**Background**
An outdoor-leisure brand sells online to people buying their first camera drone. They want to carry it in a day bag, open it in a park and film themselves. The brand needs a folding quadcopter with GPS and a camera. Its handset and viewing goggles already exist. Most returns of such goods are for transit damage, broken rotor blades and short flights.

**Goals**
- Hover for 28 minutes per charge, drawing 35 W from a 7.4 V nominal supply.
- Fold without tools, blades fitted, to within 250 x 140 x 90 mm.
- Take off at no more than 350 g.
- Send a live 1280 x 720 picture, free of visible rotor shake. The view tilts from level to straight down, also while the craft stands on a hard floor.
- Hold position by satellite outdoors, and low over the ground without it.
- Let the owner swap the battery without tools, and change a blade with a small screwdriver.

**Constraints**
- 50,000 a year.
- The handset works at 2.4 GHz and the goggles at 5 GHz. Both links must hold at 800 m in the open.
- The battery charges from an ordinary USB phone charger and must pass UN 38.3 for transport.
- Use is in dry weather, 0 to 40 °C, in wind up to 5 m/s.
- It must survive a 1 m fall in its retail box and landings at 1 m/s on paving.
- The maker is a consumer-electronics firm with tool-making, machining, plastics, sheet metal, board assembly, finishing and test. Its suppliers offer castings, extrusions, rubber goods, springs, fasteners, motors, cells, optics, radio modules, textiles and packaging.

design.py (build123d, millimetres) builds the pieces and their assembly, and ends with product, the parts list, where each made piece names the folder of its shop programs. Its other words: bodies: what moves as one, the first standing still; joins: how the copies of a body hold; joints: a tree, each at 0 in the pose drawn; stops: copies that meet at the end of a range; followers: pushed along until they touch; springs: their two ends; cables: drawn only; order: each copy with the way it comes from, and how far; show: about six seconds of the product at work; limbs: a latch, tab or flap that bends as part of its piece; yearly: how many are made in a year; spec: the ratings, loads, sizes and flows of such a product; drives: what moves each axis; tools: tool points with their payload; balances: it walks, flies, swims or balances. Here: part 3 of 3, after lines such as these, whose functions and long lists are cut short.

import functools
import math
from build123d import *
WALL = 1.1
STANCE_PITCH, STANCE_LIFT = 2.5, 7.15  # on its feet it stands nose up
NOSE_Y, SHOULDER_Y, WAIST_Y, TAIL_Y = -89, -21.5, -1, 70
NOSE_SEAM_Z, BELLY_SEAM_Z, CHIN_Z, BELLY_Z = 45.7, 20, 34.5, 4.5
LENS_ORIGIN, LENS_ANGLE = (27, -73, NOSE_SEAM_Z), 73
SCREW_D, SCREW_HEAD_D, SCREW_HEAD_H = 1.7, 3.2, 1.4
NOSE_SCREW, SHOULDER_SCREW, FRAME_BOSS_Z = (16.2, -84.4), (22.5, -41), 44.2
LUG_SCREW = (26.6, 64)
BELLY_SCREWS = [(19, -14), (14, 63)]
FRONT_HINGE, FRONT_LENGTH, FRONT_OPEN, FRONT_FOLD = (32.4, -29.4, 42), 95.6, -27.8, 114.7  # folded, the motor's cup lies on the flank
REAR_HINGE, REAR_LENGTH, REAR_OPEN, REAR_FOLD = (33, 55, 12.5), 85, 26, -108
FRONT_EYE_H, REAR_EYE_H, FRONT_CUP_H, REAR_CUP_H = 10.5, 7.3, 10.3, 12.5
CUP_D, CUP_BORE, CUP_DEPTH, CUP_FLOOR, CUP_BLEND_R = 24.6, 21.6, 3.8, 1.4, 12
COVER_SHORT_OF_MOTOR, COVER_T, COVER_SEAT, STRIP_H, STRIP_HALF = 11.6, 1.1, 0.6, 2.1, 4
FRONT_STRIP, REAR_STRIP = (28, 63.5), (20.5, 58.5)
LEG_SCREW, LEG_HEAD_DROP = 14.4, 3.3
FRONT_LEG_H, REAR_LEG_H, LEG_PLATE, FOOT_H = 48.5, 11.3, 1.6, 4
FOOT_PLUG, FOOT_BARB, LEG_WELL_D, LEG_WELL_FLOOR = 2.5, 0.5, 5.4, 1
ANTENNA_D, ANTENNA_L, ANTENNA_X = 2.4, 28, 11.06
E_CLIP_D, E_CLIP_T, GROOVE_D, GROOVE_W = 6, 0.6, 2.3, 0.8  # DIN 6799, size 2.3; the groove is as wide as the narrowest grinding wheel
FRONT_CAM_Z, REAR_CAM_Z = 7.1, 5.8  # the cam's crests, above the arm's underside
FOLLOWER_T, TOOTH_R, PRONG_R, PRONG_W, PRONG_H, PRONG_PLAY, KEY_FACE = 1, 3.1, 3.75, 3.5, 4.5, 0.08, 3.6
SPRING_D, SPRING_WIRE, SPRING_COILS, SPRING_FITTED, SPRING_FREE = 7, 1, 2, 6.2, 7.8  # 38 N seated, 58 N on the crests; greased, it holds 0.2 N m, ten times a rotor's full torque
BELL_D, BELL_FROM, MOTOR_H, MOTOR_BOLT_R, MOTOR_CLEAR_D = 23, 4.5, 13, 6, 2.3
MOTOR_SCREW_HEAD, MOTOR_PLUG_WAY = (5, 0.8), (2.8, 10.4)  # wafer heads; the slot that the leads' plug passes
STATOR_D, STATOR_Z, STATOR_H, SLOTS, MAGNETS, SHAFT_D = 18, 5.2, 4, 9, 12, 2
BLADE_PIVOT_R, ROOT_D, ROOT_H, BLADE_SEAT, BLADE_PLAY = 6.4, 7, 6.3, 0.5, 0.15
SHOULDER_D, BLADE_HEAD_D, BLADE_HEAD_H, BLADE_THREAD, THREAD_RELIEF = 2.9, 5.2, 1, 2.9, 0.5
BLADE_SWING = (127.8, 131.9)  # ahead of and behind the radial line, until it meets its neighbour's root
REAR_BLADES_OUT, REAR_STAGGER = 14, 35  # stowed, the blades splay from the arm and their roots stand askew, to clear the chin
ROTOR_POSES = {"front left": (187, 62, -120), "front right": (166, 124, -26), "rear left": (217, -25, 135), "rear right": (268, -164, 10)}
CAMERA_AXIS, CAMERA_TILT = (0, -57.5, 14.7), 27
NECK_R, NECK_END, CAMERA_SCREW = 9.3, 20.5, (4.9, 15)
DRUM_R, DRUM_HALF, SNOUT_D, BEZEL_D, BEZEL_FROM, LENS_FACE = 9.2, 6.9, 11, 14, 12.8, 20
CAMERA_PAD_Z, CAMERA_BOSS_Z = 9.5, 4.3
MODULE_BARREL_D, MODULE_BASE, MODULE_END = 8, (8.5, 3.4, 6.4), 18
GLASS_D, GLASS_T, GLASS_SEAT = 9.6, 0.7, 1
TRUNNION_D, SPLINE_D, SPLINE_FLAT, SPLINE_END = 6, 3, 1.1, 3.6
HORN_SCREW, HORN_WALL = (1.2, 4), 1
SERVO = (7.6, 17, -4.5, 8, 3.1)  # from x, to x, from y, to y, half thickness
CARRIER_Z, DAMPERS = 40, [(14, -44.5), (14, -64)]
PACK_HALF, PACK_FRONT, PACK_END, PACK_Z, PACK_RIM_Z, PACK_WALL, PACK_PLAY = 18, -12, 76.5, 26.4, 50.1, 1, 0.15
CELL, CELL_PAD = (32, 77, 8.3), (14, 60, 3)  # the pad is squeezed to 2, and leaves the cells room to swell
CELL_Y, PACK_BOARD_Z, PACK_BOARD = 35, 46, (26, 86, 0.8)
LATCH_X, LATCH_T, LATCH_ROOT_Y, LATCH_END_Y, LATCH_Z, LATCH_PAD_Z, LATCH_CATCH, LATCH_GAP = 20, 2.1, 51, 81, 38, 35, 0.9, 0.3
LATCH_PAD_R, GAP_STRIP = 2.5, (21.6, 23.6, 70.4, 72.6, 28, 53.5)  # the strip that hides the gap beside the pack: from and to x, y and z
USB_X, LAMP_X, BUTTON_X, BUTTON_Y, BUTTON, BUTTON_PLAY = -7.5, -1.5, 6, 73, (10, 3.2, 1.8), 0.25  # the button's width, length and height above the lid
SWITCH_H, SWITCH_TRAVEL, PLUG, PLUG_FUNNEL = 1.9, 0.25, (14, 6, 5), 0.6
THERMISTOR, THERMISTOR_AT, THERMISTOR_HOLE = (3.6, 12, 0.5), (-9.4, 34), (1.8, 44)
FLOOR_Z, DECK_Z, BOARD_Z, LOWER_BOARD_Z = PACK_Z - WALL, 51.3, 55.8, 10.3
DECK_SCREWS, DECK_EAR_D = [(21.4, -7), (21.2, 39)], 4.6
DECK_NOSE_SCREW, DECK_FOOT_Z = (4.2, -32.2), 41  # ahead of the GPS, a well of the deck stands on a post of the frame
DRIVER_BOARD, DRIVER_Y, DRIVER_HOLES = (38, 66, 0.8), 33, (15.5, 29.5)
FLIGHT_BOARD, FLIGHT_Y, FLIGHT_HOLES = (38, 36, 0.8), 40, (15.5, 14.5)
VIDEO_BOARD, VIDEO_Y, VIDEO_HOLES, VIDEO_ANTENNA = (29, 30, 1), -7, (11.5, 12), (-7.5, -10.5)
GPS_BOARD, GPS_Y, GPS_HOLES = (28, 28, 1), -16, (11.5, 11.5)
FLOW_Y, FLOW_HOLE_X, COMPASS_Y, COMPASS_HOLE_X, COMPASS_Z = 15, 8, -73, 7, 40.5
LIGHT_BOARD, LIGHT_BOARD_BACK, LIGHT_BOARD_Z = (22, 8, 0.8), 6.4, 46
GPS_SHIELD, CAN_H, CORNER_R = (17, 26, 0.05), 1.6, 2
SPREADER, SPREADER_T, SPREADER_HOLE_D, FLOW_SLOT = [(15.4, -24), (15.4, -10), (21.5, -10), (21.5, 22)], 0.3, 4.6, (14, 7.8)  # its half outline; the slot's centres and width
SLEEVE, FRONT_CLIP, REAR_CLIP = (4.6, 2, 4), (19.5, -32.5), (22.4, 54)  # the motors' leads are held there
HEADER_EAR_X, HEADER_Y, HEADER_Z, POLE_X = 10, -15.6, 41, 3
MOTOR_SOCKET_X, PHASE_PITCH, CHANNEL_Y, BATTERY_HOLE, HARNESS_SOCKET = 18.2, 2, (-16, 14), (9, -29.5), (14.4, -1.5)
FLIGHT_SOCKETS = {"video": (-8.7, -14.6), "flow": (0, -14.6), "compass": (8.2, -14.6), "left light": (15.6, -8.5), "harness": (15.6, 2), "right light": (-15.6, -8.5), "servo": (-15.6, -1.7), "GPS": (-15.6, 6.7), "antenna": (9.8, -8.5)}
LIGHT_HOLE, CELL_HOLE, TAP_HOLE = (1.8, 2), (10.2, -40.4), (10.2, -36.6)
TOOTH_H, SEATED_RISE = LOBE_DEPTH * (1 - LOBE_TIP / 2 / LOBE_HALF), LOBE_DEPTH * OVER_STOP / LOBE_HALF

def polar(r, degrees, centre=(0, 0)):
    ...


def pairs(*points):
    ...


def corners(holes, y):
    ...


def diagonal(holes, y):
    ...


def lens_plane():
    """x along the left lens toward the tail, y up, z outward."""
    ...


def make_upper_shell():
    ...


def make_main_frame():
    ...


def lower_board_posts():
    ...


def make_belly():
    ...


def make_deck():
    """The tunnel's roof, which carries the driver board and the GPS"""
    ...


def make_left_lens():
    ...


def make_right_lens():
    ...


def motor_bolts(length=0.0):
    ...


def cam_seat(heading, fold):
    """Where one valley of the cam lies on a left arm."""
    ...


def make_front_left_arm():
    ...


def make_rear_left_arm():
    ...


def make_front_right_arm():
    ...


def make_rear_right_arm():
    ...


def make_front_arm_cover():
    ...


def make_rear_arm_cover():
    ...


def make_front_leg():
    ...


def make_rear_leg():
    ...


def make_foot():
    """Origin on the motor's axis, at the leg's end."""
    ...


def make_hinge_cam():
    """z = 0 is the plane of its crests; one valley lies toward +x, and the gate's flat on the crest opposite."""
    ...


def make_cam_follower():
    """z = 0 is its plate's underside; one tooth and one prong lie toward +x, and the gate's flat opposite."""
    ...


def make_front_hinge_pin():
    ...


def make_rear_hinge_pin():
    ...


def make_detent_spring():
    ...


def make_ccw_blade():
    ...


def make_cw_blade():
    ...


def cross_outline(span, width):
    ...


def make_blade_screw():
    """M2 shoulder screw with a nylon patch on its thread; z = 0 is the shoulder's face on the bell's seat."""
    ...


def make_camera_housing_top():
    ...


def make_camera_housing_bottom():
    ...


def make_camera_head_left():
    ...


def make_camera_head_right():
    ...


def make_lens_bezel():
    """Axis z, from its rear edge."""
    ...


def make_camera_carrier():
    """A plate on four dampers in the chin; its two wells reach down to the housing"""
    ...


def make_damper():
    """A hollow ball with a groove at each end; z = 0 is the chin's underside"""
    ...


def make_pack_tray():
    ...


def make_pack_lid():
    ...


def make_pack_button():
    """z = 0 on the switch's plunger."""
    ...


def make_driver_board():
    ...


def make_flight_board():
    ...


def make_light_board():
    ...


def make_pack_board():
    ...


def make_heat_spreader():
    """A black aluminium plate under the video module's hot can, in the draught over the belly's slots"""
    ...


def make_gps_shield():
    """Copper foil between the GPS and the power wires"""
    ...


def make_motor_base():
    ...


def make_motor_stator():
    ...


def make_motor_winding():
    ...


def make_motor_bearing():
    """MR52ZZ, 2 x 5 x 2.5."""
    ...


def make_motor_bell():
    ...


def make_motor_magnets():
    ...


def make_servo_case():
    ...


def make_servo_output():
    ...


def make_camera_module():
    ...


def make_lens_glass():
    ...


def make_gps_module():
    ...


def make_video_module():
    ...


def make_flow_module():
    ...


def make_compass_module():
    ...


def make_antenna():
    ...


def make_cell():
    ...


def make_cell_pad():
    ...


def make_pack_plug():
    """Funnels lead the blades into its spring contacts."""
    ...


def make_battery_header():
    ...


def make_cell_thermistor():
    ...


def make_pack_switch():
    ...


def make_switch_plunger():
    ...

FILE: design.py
def make_wire_sleeve():
    """Shrunk over a motor's three leads; z = 0 is its lower end."""
    with BuildPart() as sleeve:
        with BuildSketch():
            SlotOverall(SLEEVE[0], SLEEVE[1])
            SlotOverall(SLEEVE[0] - 0.8, SLEEVE[1] - 0.8, mode=Mode.SUBTRACT)
        extrude(amount=SLEEVE[2])
    return sleeve.part


def screw(d, length, head_d, head_h, point):
    with BuildPart() as screw:
        with BuildSketch(Plane.XZ):
            Polygon((0, -length), (d / 2 - point * 0.5, -length), (d / 2, point - length), (d / 2, 0), (head_d / 2, 0), (head_d / 2, head_h * 0.55), (head_d * 0.33, head_h), (0, head_h), align=None)
        revolve(axis=Axis.Z)
        with BuildSketch(Plane.XY.offset(head_h)):
            Polygon(*cross_outline(head_d * 0.55, 0.45), align=None)
        extrude(amount=-0.7, mode=Mode.SUBTRACT)
    return screw.part


def make_tapping_screw(length):
    return screw(SCREW_D, length, SCREW_HEAD_D, SCREW_HEAD_H, 1.36)


def make_horn_screw():
    return screw(*HORN_SCREW, 2.3, 1, 0.96)


def make_motor_screw(length):
    return screw(2, length, *MOTOR_SCREW_HEAD, 0.3)


def make_hinge_clip():
    """It opens toward +x."""
    with BuildPart() as clip:
        with BuildSketch():
            Circle(E_CLIP_D / 2)
            Circle(GROOVE_D / 2, mode=Mode.SUBTRACT)
            Polygon((0, -0.9), (1, -0.97), (E_CLIP_D / 2, -1.2), (E_CLIP_D / 2, 1.2), (1, 0.97), (0, 0.9), align=None, mode=Mode.SUBTRACT)
            with PolarLocations(GROOVE_D / 2, 2, 120, 240):
                Circle(0.85, mode=Mode.SUBTRACT)
        extrude(amount=E_CLIP_T)
    return clip.part


# ---------------------------------------------------------------- places
BODY = Location((0, 0, STANCE_LIFT)) * Rot(-STANCE_PITCH, 0, 0)
UPSIDE_DOWN = Rot(180, 0, 0)
SIDES = (1, -1)

ARM_NAMES = list(ROTOR_POSES)
ARM_SIZES = [(FRONT_HINGE, FRONT_OPEN, FRONT_FOLD, FRONT_LENGTH, FRONT_CAM_Z, FRONT_CUP_H, FRONT_LEG_H, FRONT_STRIP), (REAR_HINGE, REAR_OPEN, REAR_FOLD, REAR_LENGTH, REAR_CAM_Z, REAR_CUP_H, REAR_LEG_H, REAR_STRIP)]


class Arm:
    """The frames along one arm, from its hinge to its blades."""

    def __init__(self, k):
        hinge, heading, fold, self.length, cam_z, self.cup_h, leg_h, self.strip = ARM_SIZES[k // 2]
        self.name, self.side, self.front = ARM_NAMES[k], SIDES[k % 2], k < 2
        self.heading, self.fold = heading if self.side > 0 else 180 - heading, self.side * fold
        self.hinge = (self.side * hinge[0], hinge[1])
        self.root = BODY * Location((*self.hinge, hinge[2]), self.heading)
        self.leg = self.root * Pos(self.length, 0, 0)
        self.foot = self.leg * Pos(0, 0, -leg_h)
        self.motor = self.leg * Pos(0, 0, self.cup_h - CUP_DEPTH)
        self.angle, *self.blade_headings = ROTOR_POSES[self.name]
        self.rotor = self.motor * Rot(0, 0, self.angle - self.heading)
        self.pivots = [self.rotor * Pos(way * BLADE_PIVOT_R, 0, MOTOR_H) for way in SIDES]
        self.blades = [pivot * Location((0, 0, BLADE_PLAY / 2), to - self.angle) for pivot, to in zip(self.pivots, self.blade_headings)]
        self.spin = -1 if k in (0, 3) else 1
        self.cam = self.root * Location((0, 0, cam_z), self.side * cam_seat(heading, fold))
        self.follower = BODY * Location((*self.hinge, hinge[2] + cam_z + SEATED_RISE), 90 + self.side * 90)
        self.bolts = [self.motor * Pos(x, y, -CUP_FLOOR) * UPSIDE_DOWN for x, y in motor_bolts()]


ARMS = [Arm(k) for k in range(4)]
CAMERA = BODY * Pos(*CAMERA_AXIS)
HEAD = CAMERA * Rot(CAMERA_TILT, 0, 0)
BEZEL = HEAD * Pos(0, -BEZEL_FROM, 0) * Rot(90, 0, 0)
LEFT_LENS = lens_plane().location
RIGHT_LENS = Plane(origin=(-LENS_ORIGIN[0], *LENS_ORIGIN[1:]), x_dir=(*polar(1, -LENS_ANGLE), 0), z_dir=(*polar(1, 270 - LENS_ANGLE), 0)).location
LIGHT = Pos(14, LIGHT_BOARD_Z - NOSE_SEAM_Z, -LIGHT_BOARD_BACK)
LIGHTS = [BODY * LEFT_LENS * LIGHT, BODY * RIGHT_LENS * Pos(-14, *tuple(LIGHT.position)[1:])]
PACK_BOARD_Y = (PACK_FRONT + PACK_END) / 2
PACK_BOARD_TOP, CELL_TOP = PACK_BOARD_Z + PACK_BOARD[2], PACK_Z + PACK_WALL + 2 * CELL[2]


def spots(points, z, turn=Location()):
    return [BODY * Pos(x, y, z) * turn for x, y in points]


SCREW_PLACES = {
    "Nose screw": (5, spots(pairs(NOSE_SCREW), FRAME_BOSS_Z - WALL, UPSIDE_DOWN)),
    "Frame screw": (6, spots(pairs(SHOULDER_SCREW), FRAME_BOSS_Z - WALL, UPSIDE_DOWN)),
    "Belly screw": (5, spots(pairs(LUG_SCREW, *BELLY_SCREWS), BELLY_SEAM_Z - WALL, UPSIDE_DOWN)),
    "Deck screw": (5, spots(pairs(*DECK_SCREWS), DECK_Z + WALL) + spots(pairs((HEADER_EAR_X, HEADER_Y)), HEADER_Z + 1.2) + spots([DECK_NOSE_SCREW], DECK_FOOT_Z + WALL)),
    "Board screw": (5, spots(corners(DRIVER_HOLES, DRIVER_Y), BOARD_Z + DRIVER_BOARD[2]) + spots(diagonal(GPS_HOLES, GPS_Y), BOARD_Z + GPS_BOARD[2])
                    + spots(lower_board_posts()[:4], LOWER_BOARD_Z + FLIGHT_BOARD[2]) + spots(lower_board_posts()[4:], LOWER_BOARD_Z + VIDEO_BOARD[2]) + spots(pairs((COMPASS_HOLE_X, COMPASS_Y)), COMPASS_Z + 1)),
    "Camera screw": (10, [CAMERA * Pos(x, y, CAMERA_PAD_Z + WALL) for x, y in pairs(CAMERA_SCREW)]),
    "Front leg screw": (10, [a.leg * Pos(LEG_SCREW, 0, a.cup_h - LEG_HEAD_DROP - SCREW_HEAD_H) for a in ARMS[:2]]),
    "Rear leg screw": (12, [a.leg * Pos(LEG_SCREW, 0, a.cup_h - LEG_HEAD_DROP - SCREW_HEAD_H) for a in ARMS[2:]]),
}


def copies(piece, places):
    return [place * piece for place in places]


def screws(name):
    length, places = SCREW_PLACES[name]
    return copies(make_tapping_screw(length), places)


if __name__ == "__main__":
    assembly = Compound(children=[
        BODY * make_upper_shell(),  # Upper shell-1
        BODY * make_main_frame(),  # Main frame-1
        BODY * make_belly(),  # Belly-1
        BODY * make_deck(),  # Deck-1
        BODY * LEFT_LENS * make_left_lens(),  # Left lens-1
        BODY * RIGHT_LENS * make_right_lens(),  # Right lens-1
        ARMS[0].root * make_front_left_arm(),  # Front left arm-1
        ARMS[1].root * make_front_right_arm(),  # Front right arm-1
        ARMS[2].root * make_rear_left_arm(),  # Rear left arm-1
        ARMS[3].root * make_rear_right_arm(),  # Rear right arm-1
        *copies(make_front_arm_cover(), [a.root for a in ARMS[:2]]),  # Front arm cover
        *copies(make_rear_arm_cover(), [a.root for a in ARMS[2:]]),  # Rear arm cover
        *copies(make_front_leg(), [a.leg for a in ARMS[:2]]),  # Front leg
        *copies(make_rear_leg(), [a.leg for a in ARMS[2:]]),  # Rear leg
        *copies(make_foot(), [a.foot for a in ARMS]),  # Foot
        *copies(make_antenna(), [a.leg * Pos(ANTENNA_X, 0, -ANTENNA_L - 8) for a in ARMS[:2]]),  # Antenna
        *copies(make_front_hinge_pin(), [a.root for a in ARMS[:2]]),  # Front hinge pin
        *copies(make_rear_hinge_pin(), [a.root for a in ARMS[2:]]),  # Rear hinge pin
        *copies(make_hinge_clip(), [a.root * Pos(0, 0, -E_CLIP_T) for a in ARMS]),  # Hinge clip
        *copies(make_hinge_cam(), [a.cam for a in ARMS]),  # Hinge cam
        *copies(make_cam_follower(), [a.follower for a in ARMS]),  # Cam follower
        *copies(make_detent_spring(), [a.follower * Pos(0, 0, FOLLOWER_T) for a in ARMS]),  # Detent spring
        *copies(make_motor_base(), [a.motor for a in ARMS]),  # Motor base
        *copies(make_motor_stator(), [a.motor for a in ARMS]),  # Motor stator
        *copies(make_motor_winding(), [a.motor for a in ARMS]),  # Motor winding
        *copies(make_motor_bearing(), [a.motor * Pos(0, 0, z) for a in ARMS for z in (0.8, 7.5)]),  # Motor bearing
        *copies(make_motor_bell(), [a.rotor for a in ARMS]),  # Motor bell
        *copies(make_motor_magnets(), [a.rotor for a in ARMS]),  # Motor magnets
        *copies(make_motor_screw(4), [place for a in ARMS for place in a.bolts[:1 if a.front else 3]]),  # Motor screw
        *copies(make_motor_screw(5), [place * Pos(0, 0, LEG_WELL_FLOOR) for a in ARMS[:2] for place in a.bolts[1:]]),  # Long motor screw
        *copies(make_cw_blade(), [place for a in ARMS if a.spin < 0 for place in a.blades]),  # CW blade
        *copies(make_ccw_blade(), [place for a in ARMS if a.spin > 0 for place in a.blades]),  # CCW blade
        *copies(make_blade_screw(), [place * Pos(0, 0, BLADE_SEAT) for a in ARMS for place in a.pivots]),  # Blade screw
        CAMERA * make_camera_housing_top(),  # Camera housing top-1
        CAMERA * make_camera_housing_bottom(),  # Camera housing bottom-1
        CAMERA * make_servo_case(),  # Tilt servo case-1
        HEAD * make_servo_output(),  # Tilt servo output-1
        HEAD * Pos(SPLINE_END - HORN_WALL, 0, 0) * Rot(0, -90, 0) * make_horn_screw(),  # Horn screw-1
        HEAD * make_camera_head_left(),  # Camera head left-1
        HEAD * make_camera_head_right(),  # Camera head right-1
        HEAD * make_camera_module(),  # Camera module-1
        BEZEL * make_lens_bezel(),  # Lens bezel-1
        BEZEL * Pos(0, 0, LENS_FACE - BEZEL_FROM - GLASS_SEAT) * make_lens_glass(),  # Lens glass-1
        BODY * make_camera_carrier(),  # Camera carrier-1
        *copies(make_damper(), spots(pairs(*DAMPERS), CHIN_Z)),  # Damper
        BODY * Pos(0, DRIVER_Y, BOARD_Z) * make_driver_board(),  # Driver board-1
        BODY * Pos(0, FLIGHT_Y, LOWER_BOARD_Z) * make_flight_board(),  # Flight board-1
        *copies(make_light_board(), LIGHTS),  # Light board
        BODY * Pos(0, GPS_Y, BOARD_Z) * make_gps_module(),  # GPS module-1
        BODY * Pos(0, GPS_Y, DECK_Z + WALL) * make_gps_shield(),  # GPS shield-1
        BODY * Pos(0, VIDEO_Y, LOWER_BOARD_Z) * make_video_module(),  # Video module-1
        BODY * Pos(0, 0, LOWER_BOARD_Z - CAN_H - SPREADER_T) * make_heat_spreader(),  # Heat spreader-1
        BODY * Pos(0, FLOW_Y, LOWER_BOARD_Z) * make_flow_module(),  # Flow camera-1
        BODY * Pos(0, COMPASS_Y, COMPASS_Z) * make_compass_module(),  # Compass-1
        BODY * Pos(0, HEADER_Y, HEADER_Z) * make_battery_header(),  # Battery header-1
        BODY * make_pack_tray(),  # Pack tray-1
        BODY * make_pack_lid(),  # Pack lid-1
        *copies(make_cell(), [BODY * Pos(0, CELL_Y, PACK_Z + PACK_WALL + k * CELL[2]) for k in range(2)]),  # Cell
        BODY * Pos(0, CELL_Y, CELL_TOP) * make_cell_pad(),  # Cell pad-1
        BODY * Pos(*THERMISTOR_AT, CELL_TOP) * make_cell_thermistor(),  # Cell thermistor-1
        BODY * Pos(0, PACK_BOARD_Y, PACK_BOARD_Z) * make_pack_board(),  # Pack board-1
        BODY * Pos(0, PACK_FRONT, PACK_BOARD_Z - PLUG[2]) * make_pack_plug(),  # Pack plug-1
        BODY * Pos(BUTTON_X, BUTTON_Y, PACK_BOARD_TOP) * make_pack_switch(),  # Pack switch-1
        BODY * Pos(BUTTON_X, BUTTON_Y, PACK_BOARD_TOP) * make_switch_plunger(),  # Switch plunger-1
        BODY * Pos(BUTTON_X, BUTTON_Y, PACK_BOARD_TOP + SWITCH_H) * make_pack_button(),  # Pack button-1
        *copies(make_wire_sleeve(), spots(pairs(FRONT_CLIP), DECK_Z) + spots(pairs(REAR_CLIP), FLOOR_Z, Rot(0, 0, 90))),  # Wire sleeve
        *screws("Nose screw"),  # Nose screw
        *screws("Frame screw"),  # Frame screw
        *screws("Belly screw"),  # Belly screw
        *screws("Deck screw"),  # Deck screw
        *screws("Board screw"),  # Board screw
        *screws("Camera screw"),  # Camera screw
        *screws("Front leg screw"),  # Front leg screw
        *screws("Rear leg screw"),  # Rear leg screw
    ])


# ---------------------------------------------------------------- the product
def at(frame, *point):
    return [round(v, 3) for v in (frame * Pos(*point or (0, 0, 0))).position]


def way(frame, *direction):
    return [round(v, 5) for v in (frame * Pos(*direction)).position - frame.position]


UP, DOWN, AFT, LEFT, RIGHT = (way(BODY, *d) for d in ((0, 0, 1), (0, 0, -1), (0, 1, 0), (1, 0, 0), (-1, 0, 0)))


def named(piece, *numbers):
    return [f"{piece}-{n}" for n in numbers]


def made(material, finish, *names, **more):
    return {name: {"folder": name.lower().replace(" ", "_"), "material": material, "finish": finish, **more} for name in names}


def tapped(points, z0, z1):
    return [{"male": False, "d": 2, "pitch": 0.4, "from": [x, y, z0], "to": [x, y, z1]} for x, y in points]


def put(names, direction=None, travel=30):
    return {"put": [names] if isinstance(names, str) else names, **({"from": direction, "travel": travel} if direction else {})}


BLACK, MOTOR, SERVO_UNIT = "#2a2a2c plastic", "brushless outrunner motor 1804, 1700 KV, 7.4 V, 4 A, leads with plug", "nano servo 12.5 x 9.4 x 6.2, 5 V, 300:1, 0.02 N m"
SWITCH_UNIT = "surface-mount push button 4.2 x 2.8, 12 V 50 mA"
pieces = {
    **made("ABS", BLACK, "Upper shell", "Main frame", "Belly", "Deck"),
    **made("ABS", BLACK, "Camera housing top", "Camera housing bottom", "Camera head left", "Camera head right", "Lens bezel", "Camera carrier"),
    **made("ABS", BLACK, "Front left arm", "Front right arm", "Rear left arm", "Rear right arm", "Front arm cover", "Rear arm cover", "Front leg", "Rear leg"),
    **made("PC-ABS V0", BLACK, "Pack tray", "Pack lid", "Pack button"),
    **made("PC", "#12a4e8 plastic", "Left lens", "Right lens"),
    **made("PA6-GF30", "#454547 plastic", "CW blade", "CCW blade"),
    **made("silicone", "black rubber", "Foot", "Damper"),
    **made("cold-heading steel C10C", "nickel", "Blade screw", threads=[{"male": True, "d": 2, "pitch": 0.4, "from": [0, 0, 0], "to": [0, 0, -BLADE_THREAD]}]),
    **made("cold-heading steel C10C", "nickel", "Front hinge pin", "Rear hinge pin"),
    **made("PA6", BLACK, "Hinge cam"),
    **made("acetal (POM)", BLACK, "Cam follower"),
    **made("spring steel", "steel", "Detent spring"),
    **made("aluminium 5052-H32", "black anodised", "Heat spreader"),
    **made("copper", "copper", "GPS shield"),
    **made("foam", "dark grey foam", "Cell pad"),
    **made("FR4", "green", "Driver board", "Flight board", "Light board", "Pack board"),
    "Motor base": {"bought": MOTOR, "material": "aluminium 6061", "finish": "black anodised", "grams": 1.7, "threads": tapped(motor_bolts(), 0, 3)},
    "Motor stator": {"bought": MOTOR, "material": "silicon steel", "finish": "dark grey steel", "grams": 2.9},
    "Motor winding": {"bought": MOTOR, "material": "copper", "finish": "copper", "grams": 2.4},
    "Motor bearing": {"bought": MOTOR, "material": "steel", "finish": "steel", "grams": 0.2},
    "Motor bell": {"bought": MOTOR, "material": "aluminium and steel", "finish": "aluminium", "grams": 3.7, "threads": tapped(pairs((BLADE_PIVOT_R, 0)), MOTOR_H + BLADE_SEAT - THREAD_RELIEF, 10.6)},
    "Motor magnets": {"bought": MOTOR, "material": "neodymium", "finish": "nickel", "grams": 1.9},
    "Tilt servo case": {"bought": SERVO_UNIT, "material": "PA6", "finish": "black plastic", "grams": 1.6},
    "Tilt servo output": {"bought": SERVO_UNIT, "material": "acetal (POM)", "finish": "white plastic", "grams": 0.1},
    "Camera module": {"bought": "camera module 1280 x 720, M7 lens 120 deg, 3.3 V, with lead", "material": "PC", "finish": "black plastic", "grams": 1.5},
    "Lens glass": {"bought": "cover glass 9.6 x 0.7", "material": "glass", "finish": "clear", "grams": 0.1},
    "GPS module": {"bought": "GPS receiver module with 18 mm patch antenna, 5 V 40 mA", "material": "FR4 and ceramic", "finish": "#c9a27c ceramic", "grams": 7},
    "Video module": {"bought": "5 GHz video transmitter module, 5 V 2 W", "material": "FR4", "finish": "#1f3f7a plastic", "grams": 4.5},
    "Flow camera": {"bought": "optical flow camera module, 3.3 V 20 mA", "material": "FR4", "finish": "black plastic", "grams": 1},
    "Compass": {"bought": "three-axis compass module, 3.3 V 1 mA", "material": "FR4", "finish": "#1f3f7a plastic", "grams": 0.4},
    "Antenna": {"bought": "sleeve dipole antenna 2.4 / 5 GHz with coaxial lead and U.FL plug", "material": "brass", "finish": "brass", "grams": 0.5},
    "Cell": {"bought": "lithium polymer pouch cell 833277, 3.7 V, 2400 mAh, 10 C, leads", "material": "lithium polymer", "finish": "aluminium", "grams": 43},
    "Pack plug": {"bought": "battery blade receptacle, 2 poles, 20 A", "material": "PA6 and brass", "finish": "black plastic", "grams": 0.8},
    "Battery header": {"bought": "battery blade header with ears, 2 poles, 20 A", "material": "PA6 and brass", "finish": "black plastic", "grams": 1},
    "Pack switch": {"bought": SWITCH_UNIT, "material": "PA6 and steel", "finish": "steel", "grams": 0.08},
    "Switch plunger": {"bought": SWITCH_UNIT, "material": "PA6", "finish": "black plastic", "grams": 0.01},
    "Wire sleeve": {"bought": "heat-shrink sleeve 4.8, adhesive lined", "material": "polyolefin", "finish": "black rubber", "grams": 0.02},
    "Cell thermistor": {"bought": "film thermistor NTC 10k, B 3435, with leads", "material": "polyimide", "finish": "#b8762a plastic", "grams": 0.05},
    "Hinge clip": {"bought": f"DIN6799 {GROOVE_D}", "flexible": True},
    "Horn screw": {"bought": f"TAPPING {HORN_SCREW[0]}x{HORN_SCREW[1]}"},
    # Their nylon patch locks them: no liquid locker comes near the ABS. At 0.04 N m the wide head bears on it with 6.5 MPa
    **{name: {"bought": f"wafer-head machine screw M2x{length}, head {MOTOR_SCREW_HEAD[0]}, nylon patch", "material": "steel", "finish": "blackened steel",
              "threads": [{"male": True, "d": 2, "pitch": 0.4, "from": [0, 0, 0], "to": [0, 0, -length]}]} for name, length in (("Motor screw", 4), ("Long motor screw", 5))},
    **{name: {"bought": f"TAPPING {SCREW_D}x{length}"} for name, (length, _) in SCREW_PLACES.items()},
}

bodies, joints, joins, stops, followers, springs, drives, arm_groups, blade_steps = {"frame": ["Main frame-1"]}, [], [], [], [], [], [], [], []


def turn(degrees):
    return round((degrees + 180) % 360 - 180, 1)


def swung(a, j):
    """How far a blade stands off its radial line."""
    return turn(a.blade_headings[j] - a.angle - 180 * j)


def flung(a):
    return {f"{a.name} blade {j + 1}": -swung(a, j) for j in range(2)}


def stowed(a):
    """The rotor's and blades' angles at which both blades lie side by side, pointing to the tail once the arm is folded."""
    across = a.heading + 90 - (0 if a.front else a.side * REAR_STAGGER)
    back = a.heading + (a.side * 4 if a.front else 180 - a.side * REAR_BLADES_OUT)
    return {f"{a.name} rotor": turn(across - a.angle), **{f"{a.name} blade {j + 1}": round(turn(back - across - 180 * j) - swung(a, j), 1) for j in range(2)}}


for k, a in enumerate(ARMS):
    n, pair, end = k + 1, k % 2 + 1, "Front" if a.front else "Rear"
    beam, cover, leg_copy = f"{a.name.capitalize()} arm-1", f"{end} arm cover-{pair}", f"{end} leg-{pair}"
    pin, clip, cam, follower, spring = f"{end} hinge pin-{pair}", f"Hinge clip-{n}", f"Hinge cam-{n}", f"Cam follower-{n}", f"Detent spring-{n}"
    stator = [f"Motor base-{n}", f"Motor stator-{n}", f"Motor winding-{n}", *named("Motor bearing", 2 * n - 1, 2 * n)]
    rotor = [f"Motor bell-{n}", f"Motor magnets-{n}"]
    motor_screws, long_screws = (named("Motor screw", n), named("Long motor screw", 2 * n - 1, 2 * n)) if a.front else (named("Motor screw", 3 * pair, 3 * pair + 1, 3 * pair + 2), [])
    pivots = named("Blade screw", 2 * n - 1, 2 * n)
    antenna = [f"Antenna-{pair}"] * a.front
    bodies[f"{a.name} arm"] = [beam, cover, cam, leg_copy, f"Foot-{n}", f"{end} leg screw-{pair}", *antenna, *stator, *motor_screws, *long_screws]
    bodies[f"{a.name} rotor"], bodies[f"{a.name} detent"] = rotor + pivots, [follower]
    first = {**stowed(ARMS[k + 2]), f"{ARMS[k + 2].name} fold": ARMS[k + 2].fold} if a.front else {}
    joints += [{"name": f"{a.name} fold", "type": "hinge", "on": "frame", "moves": f"{a.name} arm", "at": at(a.root), "axis": UP, "range": sorted([0, a.fold]), "after": {**first, **stowed(a)}, "holds_by": [follower, cam], "lifted": True},
               {"name": f"{a.name} rotor", "type": "hinge", "on": f"{a.name} arm", "moves": f"{a.name} rotor", "at": at(a.motor), "axis": UP},
               {"name": f"{a.name} detent", "type": "slide", "on": "frame", "moves": f"{a.name} detent", "at": at(a.follower), "axis": UP, "range": [round(-SEATED_RISE, 2), round(TOOTH_H - SEATED_RISE + 0.05, 2)]}]
    followers.append({"joint": f"{a.name} detent", "between": [follower, cam], "toward": -1})
    springs.append({"copy": spring, "from": [f"{a.name} detent", at(a.follower, 0, 0, FOLLOWER_T)], "to": ["frame", at(a.follower, 0, 0, FOLLOWER_T + SPRING_FITTED)]})
    stops += [{"joint": f"{a.name} fold", "at": angle, "between": [beam, "Upper shell-1" if a.front else "Belly-1"]} for angle in (0, a.fold)]
    drives.append({"joint": f"{a.name} rotor", "by": [f"Motor stator-{n}", f"Motor bell-{n}"], "rated": 0.012, "peak": 0.02, "speed": 57000, "brake": False})
    joins += [[f"Foot-{n}", leg_copy, "snap"], *([name, leg_copy, "glue"] for name in antenna)]
    joins += [[cover, beam, "weld"], [clip, pin, "snap"], [pin, "Main frame-1" if a.front else "Belly-1", "press"]]  # the cover ultrasonically, in a shear joint; the overlap, which melts away, is left off
    # The blade screws hold by their threads, which a nylon patch locks: the owner needs no liquid locker
    blades = named("CCW blade" if a.spin > 0 else "CW blade", k // 2 * 2 + 1, k // 2 * 2 + 2)
    for j, pivot in enumerate(a.pivots):
        name, other = f"{a.name} blade {j + 1}", f"{a.name} blade {2 - j}"
        ends = sorted(round(a.spin * angle - swung(a, j), 1) for angle in (BLADE_SWING[0], -BLADE_SWING[1]))
        bodies[name] = [blades[j]]
        joints.append({"name": name, "type": "hinge", "on": f"{a.name} rotor", "moves": name, "at": at(pivot), "axis": UP, "range": ends, "after": {other: flung(a)[other]}, "holds_by": "load"})  # its own spin flings it out
        stops += [{"joint": name, "at": angle, "between": [blades[j], blades[1 - j]]} for angle in ends]
        blade_steps += [put(blades[j], UP, 15), put(pivots[j], UP, 15)]
    leg_steps = [put(leg_copy), put(f"Foot-{n}", DOWN, 10), *(put(name, UP, 45) for name in antenna)]
    # The antenna's plug can't pass the closed channel: its lead is laid in with the motor's before the cover is welded, and the leg hangs on it until it is screwed on
    motor_steps = [put(stator + rotor, UP, 15), put(motor_screws, DOWN, 15), put(cover, DOWN, 10), put(f"@{a.name} leg", DOWN, 10), put(f"{end} leg screw-{pair}", UP, 20), *(put(name, DOWN, 15) for name in long_screws)]
    hinge_steps = [put(cam, UP, 10), put(follower, UP, 10), put(spring, UP, 10), put(pin, UP, 25), put(clip, way(a.root, -1, 0, 0), 8)]  # cam, clip and pin are greased with a silicone grease
    arm_groups += [{"group": f"{a.name} leg", "steps": leg_steps}, {"group": f"{a.name} arm", "steps": [put(beam), *motor_steps, *hinge_steps]}]

HEAD_COPIES = ["Camera head left-1", "Camera head right-1", "Camera module-1", "Lens bezel-1", "Lens glass-1", "Tilt servo output-1", "Horn screw-1"]
PACK_COPIES = ["Pack tray-1", "Pack lid-1", "Cell-1", "Cell-2", "Cell pad-1", "Cell thermistor-1", "Pack board-1", "Pack plug-1", "Pack switch-1"]
LATCH_TURN = 4.8
bodies.update({"camera head": HEAD_COPIES, "pack": PACK_COPIES, "button": ["Pack button-1"], "plunger": ["Switch plunger-1"]})
joints += [{"name": "camera tilt", "type": "hinge", "on": "frame", "moves": "camera head", "at": at(CAMERA), "axis": LEFT, "range": [-CAMERA_TILT, 90 + STANCE_PITCH - CAMERA_TILT]},  # straight down on the floor too
           {"name": "pack slide", "type": "slide", "on": "frame", "moves": "pack", "at": at(BODY, 0, TAIL_Y, PACK_Z + 12), "axis": AFT, "range": [0, 90], "comes_out": True, "after": {"left latch": LATCH_TURN, "right latch": LATCH_TURN}, "holds_by": ["Pack tray-1", "Upper shell-1"]}]
joints += [{"name": name, "type": "slide", "on": "pack", "moves": name, "at": at(BODY, BUTTON_X, BUTTON_Y, z), "axis": DOWN, "range": [start, SWITCH_TRAVEL]}
           for name, z, start in (("button", PACK_RIM_Z, -BUTTON_PLAY), ("plunger", PACK_BOARD_TOP + 1, 0))]
followers.append({"joint": "plunger", "between": ["Switch plunger-1", "Pack button-1"], "toward": -1})
stops += [{"joint": "button", "at": depth, "between": ["Pack button-1", other]} for depth, other in ((-BUTTON_PLAY, "Pack lid-1"), (SWITCH_TRAVEL, "Pack switch-1"))]
drives.append({"joint": "camera tilt", "by": ["Tilt servo case-1", "Tilt servo output-1"], "rated": 0.01, "peak": 0.02, "speed": 30, "brake": False})
stops.append({"joint": "pack slide", "at": 0, "between": ["Pack tray-1", "Main frame-1"]})
limbs = [{"name": f"{name} latch", "of": "Pack tray-1", "box": [[min(side * 19, side * 24), LATCH_ROOT_Y + 3, GAP_STRIP[4] - 1], [max(side * 19, side * 24), LATCH_END_Y + 1, GAP_STRIP[5] + 1]],
          "at": at(BODY, side * (LATCH_X + LATCH_T / 2), LATCH_ROOT_Y + 3, LATCH_Z), "axis": UP if side > 0 else DOWN, "range": [0, LATCH_TURN]} for name, side in (("left", 1), ("right", -1))]
joins += [["Left lens-1", "Main frame-1", "glue"], ["Right lens-1", "Main frame-1", "glue"], *([light, "Main frame-1", "glue"] for light in named("Light board", 1, 2)),
          ["Camera housing top-1", "Camera housing bottom-1", "press"], ["Camera head left-1", "Camera head right-1", "glue"], *([name, "Camera head left-1", "glue"] for name in ("Camera module-1", "Lens bezel-1")), ["Lens glass-1", "Lens bezel-1", "glue"],
          *([sleeve, holder, "glue"] for sleeve, holder in zip(named("Wire sleeve", 1, 2, 3, 4), ("Deck-1", "Deck-1", "Main frame-1", "Main frame-1"))),
          ["Pack plug-1", "Pack board-1", "solder"], ["Pack switch-1", "Pack board-1", "solder"],
          ["GPS shield-1", "Deck-1", "glue"], ["Cell-1", "Pack tray-1", "glue"], *([name, "Cell-2", "glue"] for name in ("Cell-1", "Cell pad-1", "Cell thermistor-1")),  # by adhesive tape
          ["Heat spreader-1", "Video module-1", "glue"],  # by heat-conducting tape
          ["Pack lid-1", "Pack tray-1", "weld"],  # ultrasonically; the energy director, which melts away, is left off
          *([damper, plate, "snap"] for damper in named("Damper", 1, 2, 3, 4) for plate in ("Main frame-1", "Camera carrier-1"))]  # their soft heads are pulled through the holes

LENS_WAY = way(HEAD, 0, -1, 0)
order = [
    *arm_groups,
    {"group": "camera head", "steps": [put("Camera head left-1"), put(["Tilt servo case-1", "Tilt servo output-1"], LEFT, 8), put("Horn screw-1", RIGHT, 10), put("Camera module-1", RIGHT, 12), put("Camera head right-1", RIGHT, 12),
                                       put("Lens bezel-1", LENS_WAY, 10), put("Lens glass-1", LENS_WAY, 5)]},
    {"group": "camera", "steps": [put("Camera housing bottom-1"), put("@camera head", UP, 25), put("Camera housing top-1", UP, 15)]},
    {"group": "carrier", "steps": [put("Camera carrier-1"), put(named("Damper", 1, 2, 3, 4), DOWN, 6)]},
    {"group": "deck", "steps": [put("Deck-1"), put("GPS shield-1", UP, 8), put(["GPS module-1", "Driver board-1"], UP, 10), put(named("Board screw", *range(1, 7)), UP, 10)]},
    {"group": "frame", "steps": [put("Main frame-1"), put("@carrier", UP, 25), put("@camera", DOWN, 25), put(named("Camera screw", 1, 2), UP, 35), put("Compass-1", UP, 12), put(named("Board screw", 15, 16), UP, 12), put(["Left lens-1", "Right lens-1"], UP, 10),
                                 put(named("Light board", 1, 2), UP, 12), put("Battery header-1", UP, 15), put(named("Deck screw", 5, 6), UP, 15), put("@deck", UP, 20), put(named("Deck screw", 1, 2, 3, 4), UP, 12), put("Deck screw-7", UP, 25)]},
    {"group": "video", "steps": [put("Video module-1"), put("Heat spreader-1", DOWN, 6)]},
    {"group": "belly", "steps": [put("Belly-1"), put("@video", UP, 18), put(["Flight board-1", "Flow camera-1"], UP, 18), put(named("Board screw", *range(7, 15)), UP, 15)]},
    {"group": "pack board", "steps": [put("Pack board-1"), put("Pack plug-1", DOWN, 8), put(["Pack switch-1", "Switch plunger-1"], UP, 5)]},
    {"group": "pack", "steps": [put("Pack tray-1"), put("Cell-1", UP), put("Cell-2", UP), put(["Cell pad-1", "Cell thermistor-1"], UP), put("@pack board", UP, 15), put("Pack button-1", UP, 6), put("Pack lid-1", UP, 8)]},
    # Each motor's leads come with their sleeve and plug: the sleeve is pushed into its fork, the plug into the driver board's edge
    put("@frame"), *(put(f"@{a.name} arm", UP, 20) for a in ARMS[:2]), put(named("Wire sleeve", 1, 2), way(BODY, 0, -1, 0), 4),
    # The belly lies open beside the frame while the antennas' and all other leads are plugged into its boards; their service loops are left off
    put("@belly", DOWN, 20), put(named("Belly screw", 3, 4, 5, 6), DOWN, 25), *(put(f"@{a.name} arm", UP, 20) for a in ARMS[2:]), put("Wire sleeve-3", LEFT, 3), put("Wire sleeve-4", RIGHT, 3),
    # No spring bears on the shell; it goes on with the arms half folded, where the followers turn freely into its slots
    put("Upper shell-1", UP, 50),
    put([*named("Nose screw", 1, 2), *named("Frame screw", 1, 2), *named("Belly screw", 1, 2)], DOWN, 25), *blade_steps, put("@pack", AFT, 90),
]


# ---------------------------------------------------------------- cables and their ways
def on(body, frame, *points):
    return [(body, (frame * Pos(*point)).position) for point in points]


def on_frame(*points, side=1):
    return on("frame", BODY, *((side * x, y, z) for x, y, z in points))


def run(d, corners):
    """Points and directions along straight lengths, with a bend at each corner."""
    places = [place for _, place in corners]
    lines = [b - a for a, b in zip(places, places[1:])]
    turns = [0, *(math.radians(a.get_angle(b)) for a, b in zip(lines, lines[1:])), 0]
    wanted = [BEND * d * math.tan(angle / 2) for angle in turns]
    room = [min(1, 0.98 * line.length / max(a + b, 0.01)) for line, a, b in zip(lines, wanted, wanted[1:])]
    ways = [line.normalized() for line in lines]
    points = [(corners[0][0], places[0], ways[0])]
    for k, (body, place) in enumerate(corners[1:-1], 1):
        back, a, b = wanted[k] * min(room[k - 1], room[k]), ways[k - 1], ways[k]
        middle = (body, place + (b - a).normalized() * back * math.tan(turns[k] / 4), (a + b).normalized())
        points += [middle] if turns[k] < 0.35 else [(body, place - a * back, a), middle, (body, place + b * back, b)]
    points.append((corners[-1][0], places[-1], ways[-1]))
    return [[body, [round(v, 2) for v in place], [round(v, 3) for v in heading]] for body, place, heading in points]


def lead(d, colour, *runs):
    """Between two runs it hangs free, with its slack."""
    return {"d": d, "finish": f"{colour} rubber", "through": [point for corners in runs for point in run(d, corners)]}


def along_arm(a, z, out=0.0):
    """Down the channel, round the hub and out through the eye's notch."""
    y = a.side if a.front else -a.side
    notch = [(-1.2, 3.95), (-5.9, 1.3)] if a.front else [(-0.9, 3.9), (-5.5, 3.2)]
    return on(f"{a.name} arm", a.root, *((x, y * (across + out), z) for x, across in ((a.strip[1], 2.4), (a.strip[1] - 4, 2.4), (a.strip[0], 2.4), (4, 4), *notch)))


def phase_lead(a, k):
    """k is -1, 0 or 1: the place in the bundle and in the plug. All motors are wired alike; the drivers' settings turn two of them round."""
    terminal = k * (a.side if a.front else -a.side)
    y, z, out = 1.4 * terminal, COVER_T + 1.3 - 0.8 * abs(k) + 0.8 * a.front, 0.6 * k  # a triangle; in front it lies on the antenna's lead
    plug_y, plug_z = DRIVER_Y + CHANNEL_Y[not a.front] + (-k if a.front else k) * PHASE_PITCH, BOARD_Z + DRIVER_BOARD[2] + 1
    in_arm = on(f"{a.name} arm", a.motor, (-5.6, y, STATOR_Z - 1.2), (-8.6, y, -3.6), (-15, y, -3.6)) + along_arm(a, z, out)
    if a.front:
        x, clip_y, beside = FRONT_CLIP[0] - 1.3 * k, FRONT_CLIP[1], CHASE_X + 0.5 - 1.1 * k
        in_body = [(x, clip_y, DECK_Z + 0.5), (x, clip_y, 59.3), (beside, 0, plug_z + 0.6), (beside, plug_y, plug_z)]
    else:
        clip_y = REAR_CLIP[1] + 1.3 * k
        in_body = [(CHASE_X, clip_y, FLOOR_Z - 1), (CHASE_X, clip_y, FLOOR_Z + 5), (CHASE_X, plug_y, LATCH_Z - 1), (CHASE_X, plug_y, plug_z)]
    return lead(1, ("red", "yellow", "black")[terminal + 1], in_arm, on_frame(*in_body, (MOTOR_SOCKET_X - 0.5, plug_y, plug_z), side=a.side))


def flight_socket(name, height, dx=0.0, dy=0.0):
    """Straight up out of the socket."""
    x, y = FLIGHT_SOCKETS[name]
    return on_frame(*((x + dx, FLIGHT_Y + y + dy, z) for z in (LOWER_BOARD_Z + FLIGHT_BOARD[2], height)))


def antenna_lead(a, end):
    in_arm = on(f"{a.name} arm", a.leg, (ANTENNA_X, 0, -8), (ANTENNA_X - 1.2, 0, 1.7), (-7, 0, 1.7), (-15, a.side * 2.4, 1.5)) + along_arm(a, 1.5)
    return lead(0.8, "grey", in_arm, on_frame((20.5, -31.5, 37), (20.5, -31.5, 32.5), (11.1, -26.3, 30), (11.1, -26.3, 22.6), side=a.side) + end)


def light_lead(side, board, name, k):
    """k is 1 for plus and -1 for minus. Plus is the rear way of the left socket, and the front way of the right one."""
    lane = side * k
    x, z, hole = 13.2 + 0.4 * lane, 17.5 + 0.4 * lane, (-k * LIGHT_HOLE[0], LIGHT_HOLE[1])
    ahead = on_frame((x, 10, z), (x, -23, z), (x, -23, 38.5), (15 + 0.4 * lane, -34, 42.5), (17.4 + 0.4 * lane, -46, 45.5), side=side)
    return lead(0.6, "red" if k > 0 else "black", flight_socket(name, z, dy=lane / 2) + ahead + on("frame", board, (*hole, -4.5), (*hole, 0)))

def out_of_camera(side):
    """Between drum and neck, up through the housing and the carrier, and down through the floor."""
    x, y = side * 0.7, CAMERA_AXIS[1] + CAMERA_SCREW[1]
    return on("frame", CAMERA, (side * 7.6, 11.3, 0), (x, 11.6, 0.5), (x, CAMERA_SCREW[1], 4.5)) + on_frame((x, y, 45), (x, -33, 45), (x, -33, 37), (x, -24.5, 29))


def signal_leads(k):
    """The socket leads are two twisted pairs side by side: k is 1 for supply and ground, -1 for the signals."""
    x, module_top = 0.6 * k, LOWER_BOARD_Z + 3.9
    routes = [flight_socket("GPS", 19, dy=-x) + on_frame((-CHASE_X, 27.5 - x, 22), (-CHASE_X, 27.5 - x, 58.8), (-x - 2, 27.5 - x, 60), (-x, 5, 60.2), (-x, GPS_Y + 14, BOARD_Z + 2.6)),
              flight_socket("flow", 19.2, x) + on_frame((x, FLOW_Y, 19.2), (x, FLOW_Y, module_top)),
              flight_socket("video", 19.5, x) + on_frame((x, VIDEO_Y + 13.2, 19.5), (x, VIDEO_Y + 13.2, module_top)),
              flight_socket("compass", 20.5, x) + on_frame(*((x + u, y, z) for u, y, z in ((8.4, -22.5, 20.5), (8.4, -22.5, 39), (8.4, -31, 40.3), (8, -37, 43.2), (0, -61, 43.2), (0, COMPASS_Y + 3.5, COMPASS_Z + 2.5))))]
    return [lead(1, "red" if k > 0 else "white", route) for route in routes]


def in_pack(d, colour, *points):
    return lead(d, colour, on("pack", BODY, *points))


# Rails. Battery, 7.4 V, 17 A at most: two cells in series, the pack board (20 A fuse, protection, on-off switch, USB charger, thermistor on the cells), blade plug and header, two 20 AWG leads to the driver board.
#   5 V, 2 A: the driver board's converter; over the ten-way harness (way 1 to way 10, drawn as two bundles) to the flight board and its sockets.  3.3 V: a regulator on each of the two boards.
# Four motors, 4 A each: on the driver board each has a controller, a gate driver and six 5 milliohm MOSFETs, and a keyed three-way plug for its three 24 AWG leads. No encoders or brakes: the controllers read the back-EMF.
#   Each takes its throttle, and answers with its speed, on one wire of the harness (two-way DShot), so that a stalled rotor is seen.
# Tilt servo (5 V, pulse), GPS (5 V, serial), video module (5 V, serial), compass and flow camera (3.3 V, I2C), side lights (5 V, switched by Q1): each by a lead to its keyed socket on the flight board.
#   Sockets with unlike pins differ in their number of ways: lights two, servo three, I2C four, serial five (the fifth grounds the lead's screen), harness ten.
# Camera module: a flexible lead through the right trunnion to the video module. Antennas: coaxial leads, the left to the flight board's radio, the right to the video module.
# Stop: the controller's command drops ARMED, which cuts the supply of all four gate drivers; a long press of the pack's button cuts the battery.
BEND, CHASE_X = 3.7, REAR_CLIP[0]  # a bend's radius in diameters; the gap between the tunnel and the flank
CELL_FRONT, CELL_SEAM_Z, CELL_LEAD_Y = CELL_Y - CELL[1] / 2, PACK_Z + PACK_WALL + CELL[2], PACK_BOARD_Y + CELL_HOLE[1]
cables = [
    *(phase_lead(a, k) for a in ARMS for k in (-1, 0, 1)),
    *(lead(1.6, colour, on_frame((POLE_X, HEADER_Y - 5, HEADER_Z + 2.5), (POLE_X, -26.5, HEADER_Z + 2.5), (16.2, -26.5, 46), (16.2, -23, 61.8), (BATTERY_HOLE[0], DRIVER_Y + BATTERY_HOLE[1], 62.2),
                               (BATTERY_HOLE[0], DRIVER_Y + BATTERY_HOLE[1], BOARD_Z + DRIVER_BOARD[2]), side=side)) for side, colour in zip(SIDES, ("red", "black"))),
    *(lead(1.5, "white", flight_socket("harness", 18, dy=dy) + on_frame(*((x, DRIVER_Y + HARNESS_SOCKET[1] + dy, z) for x, z in ((CHASE_X, 22.5), (CHASE_X, 58.6), (HARNESS_SOCKET[0] - 2, BOARD_Z + DRIVER_BOARD[2] + 0.7))))) for dy in (-2.4, 2.4)),
    *signal_leads(1), *signal_leads(-1),
    lead(0.8, "orange", on("frame", CAMERA, (SERVO[0] + 0.1, SERVO[3], 0)) + out_of_camera(1) + on_frame((0.7, -24.5, 22.5), (0.7, -12, 22.5)) + flight_socket("servo", 22)[::-1]),
    lead(0.6, "black", on("camera head", HEAD, (0, -MODULE_BASE[1], 0), (0, 0, 0), (-DRUM_HALF, 0, 0)),
         on("frame", CAMERA, (-11.4, 0, 0), (-14.4, 0, 0), (-14.4, 7, 0), (-7.6, 7, 0)) + out_of_camera(-1) + on_frame((-0.7, VIDEO_Y - 13.3, 20), (-0.7, VIDEO_Y - 13.3, LOWER_BOARD_Z + 3))),
    antenna_lead(ARMS[0], on_frame((11.1, -15, 22.6)) + flight_socket("antenna", 22.6)[::-1]),
    antenna_lead(ARMS[1], on_frame(*((VIDEO_ANTENNA[0], VIDEO_Y + VIDEO_ANTENNA[1], z) for z in (19, LOWER_BOARD_Z + 2.3)))),
    *(light_lead(side, board, name, k) for side, board, name in zip(SIDES, LIGHTS, ("left light", "right light")) for k in (1, -1)),
    *(in_pack(1.5, colour, (x, CELL_FRONT, z), (x, CELL_LEAD_Y, z), (x, CELL_LEAD_Y, PACK_BOARD_Z)) for colour, x, z in (("red", CELL_HOLE[0], CELL_SEAM_Z + 2.5), ("black", -CELL_HOLE[0], CELL_SEAM_Z - 4))),
    in_pack(1, "grey", *((0, CELL_FRONT - out, CELL_SEAM_Z + z) for out, z in ((0, -3.5), (3.7, -3.5), (3.7, 3.5), (0, 3.5)))),  # the two tabs that are soldered together
    *(in_pack(0.4, "black", *((THERMISTOR_AT[0] + side * x, y, z) for x, y, z in ((0.9, THERMISTOR_AT[1] + THERMISTOR[1] / 2, CELL_TOP + 0.3), (*THERMISTOR_HOLE, CELL_TOP + 0.3), (*THERMISTOR_HOLE, PACK_BOARD_Z)))) for side in SIDES),
    in_pack(0.6, "blue", (3, CELL_FRONT, CELL_SEAM_Z + 2), (3, CELL_FRONT - 2.2, CELL_SEAM_Z + 2), (8.4, CELL_FRONT - 1.2, CELL_SEAM_Z + 3.6), *((TAP_HOLE[0], PACK_BOARD_Y + TAP_HOLE[1], z) for z in (CELL_SEAM_Z + 6.5, PACK_BOARD_Z))),
]

STOWED = {name: angle for a in ARMS for name, angle in stowed(a).items()}
show = [{"move": {name: angle for a in ARMS for name, angle in flung(a).items()}, "seconds": 0.6},
        {"move": {**{f"{a.name} rotor": a.spin * 720 for a in ARMS}, "camera tilt": -CAMERA_TILT}, "seconds": 1, "steady": True}, {"light": True, "seconds": 0.2},
        {"move": {**{f"{a.name} rotor": a.spin * 2160 for a in ARMS}, "camera tilt": 90 + STANCE_PITCH - CAMERA_TILT}, "seconds": 1.8, "steady": True},
        {"move": {**{name: angle + next((a.spin * 2520 for a in ARMS if name == f"{a.name} rotor"), 0) for name, angle in STOWED.items()}, "camera tilt": 0}, "seconds": 1},
        {"move": {f"{a.name} fold": a.fold for a in ARMS[2:]}, "seconds": 1}, {"move": {f"{a.name} fold": a.fold for a in ARMS[:2]}, "seconds": 1}]

product = {
    "name": "Folding GPS camera quadcopter", "yearly": 50000, "balances": True,
    "pieces": pieces, "bodies": bodies, "joins": joins, "joints": joints, "stops": stops, "followers": followers, "springs": springs, "limbs": limbs, "drives": drives,
    "tools": [{"on": "Lens bezel-1", "at": at(HEAD, 0, -LENS_FACE, 0), "payload_kg": 0}],
    "cables": cables, "order": order, "show": show,
    "spec": {"grams": 320, "volts": 7.4, "watts": 43, "run_hours": 0.41},
}
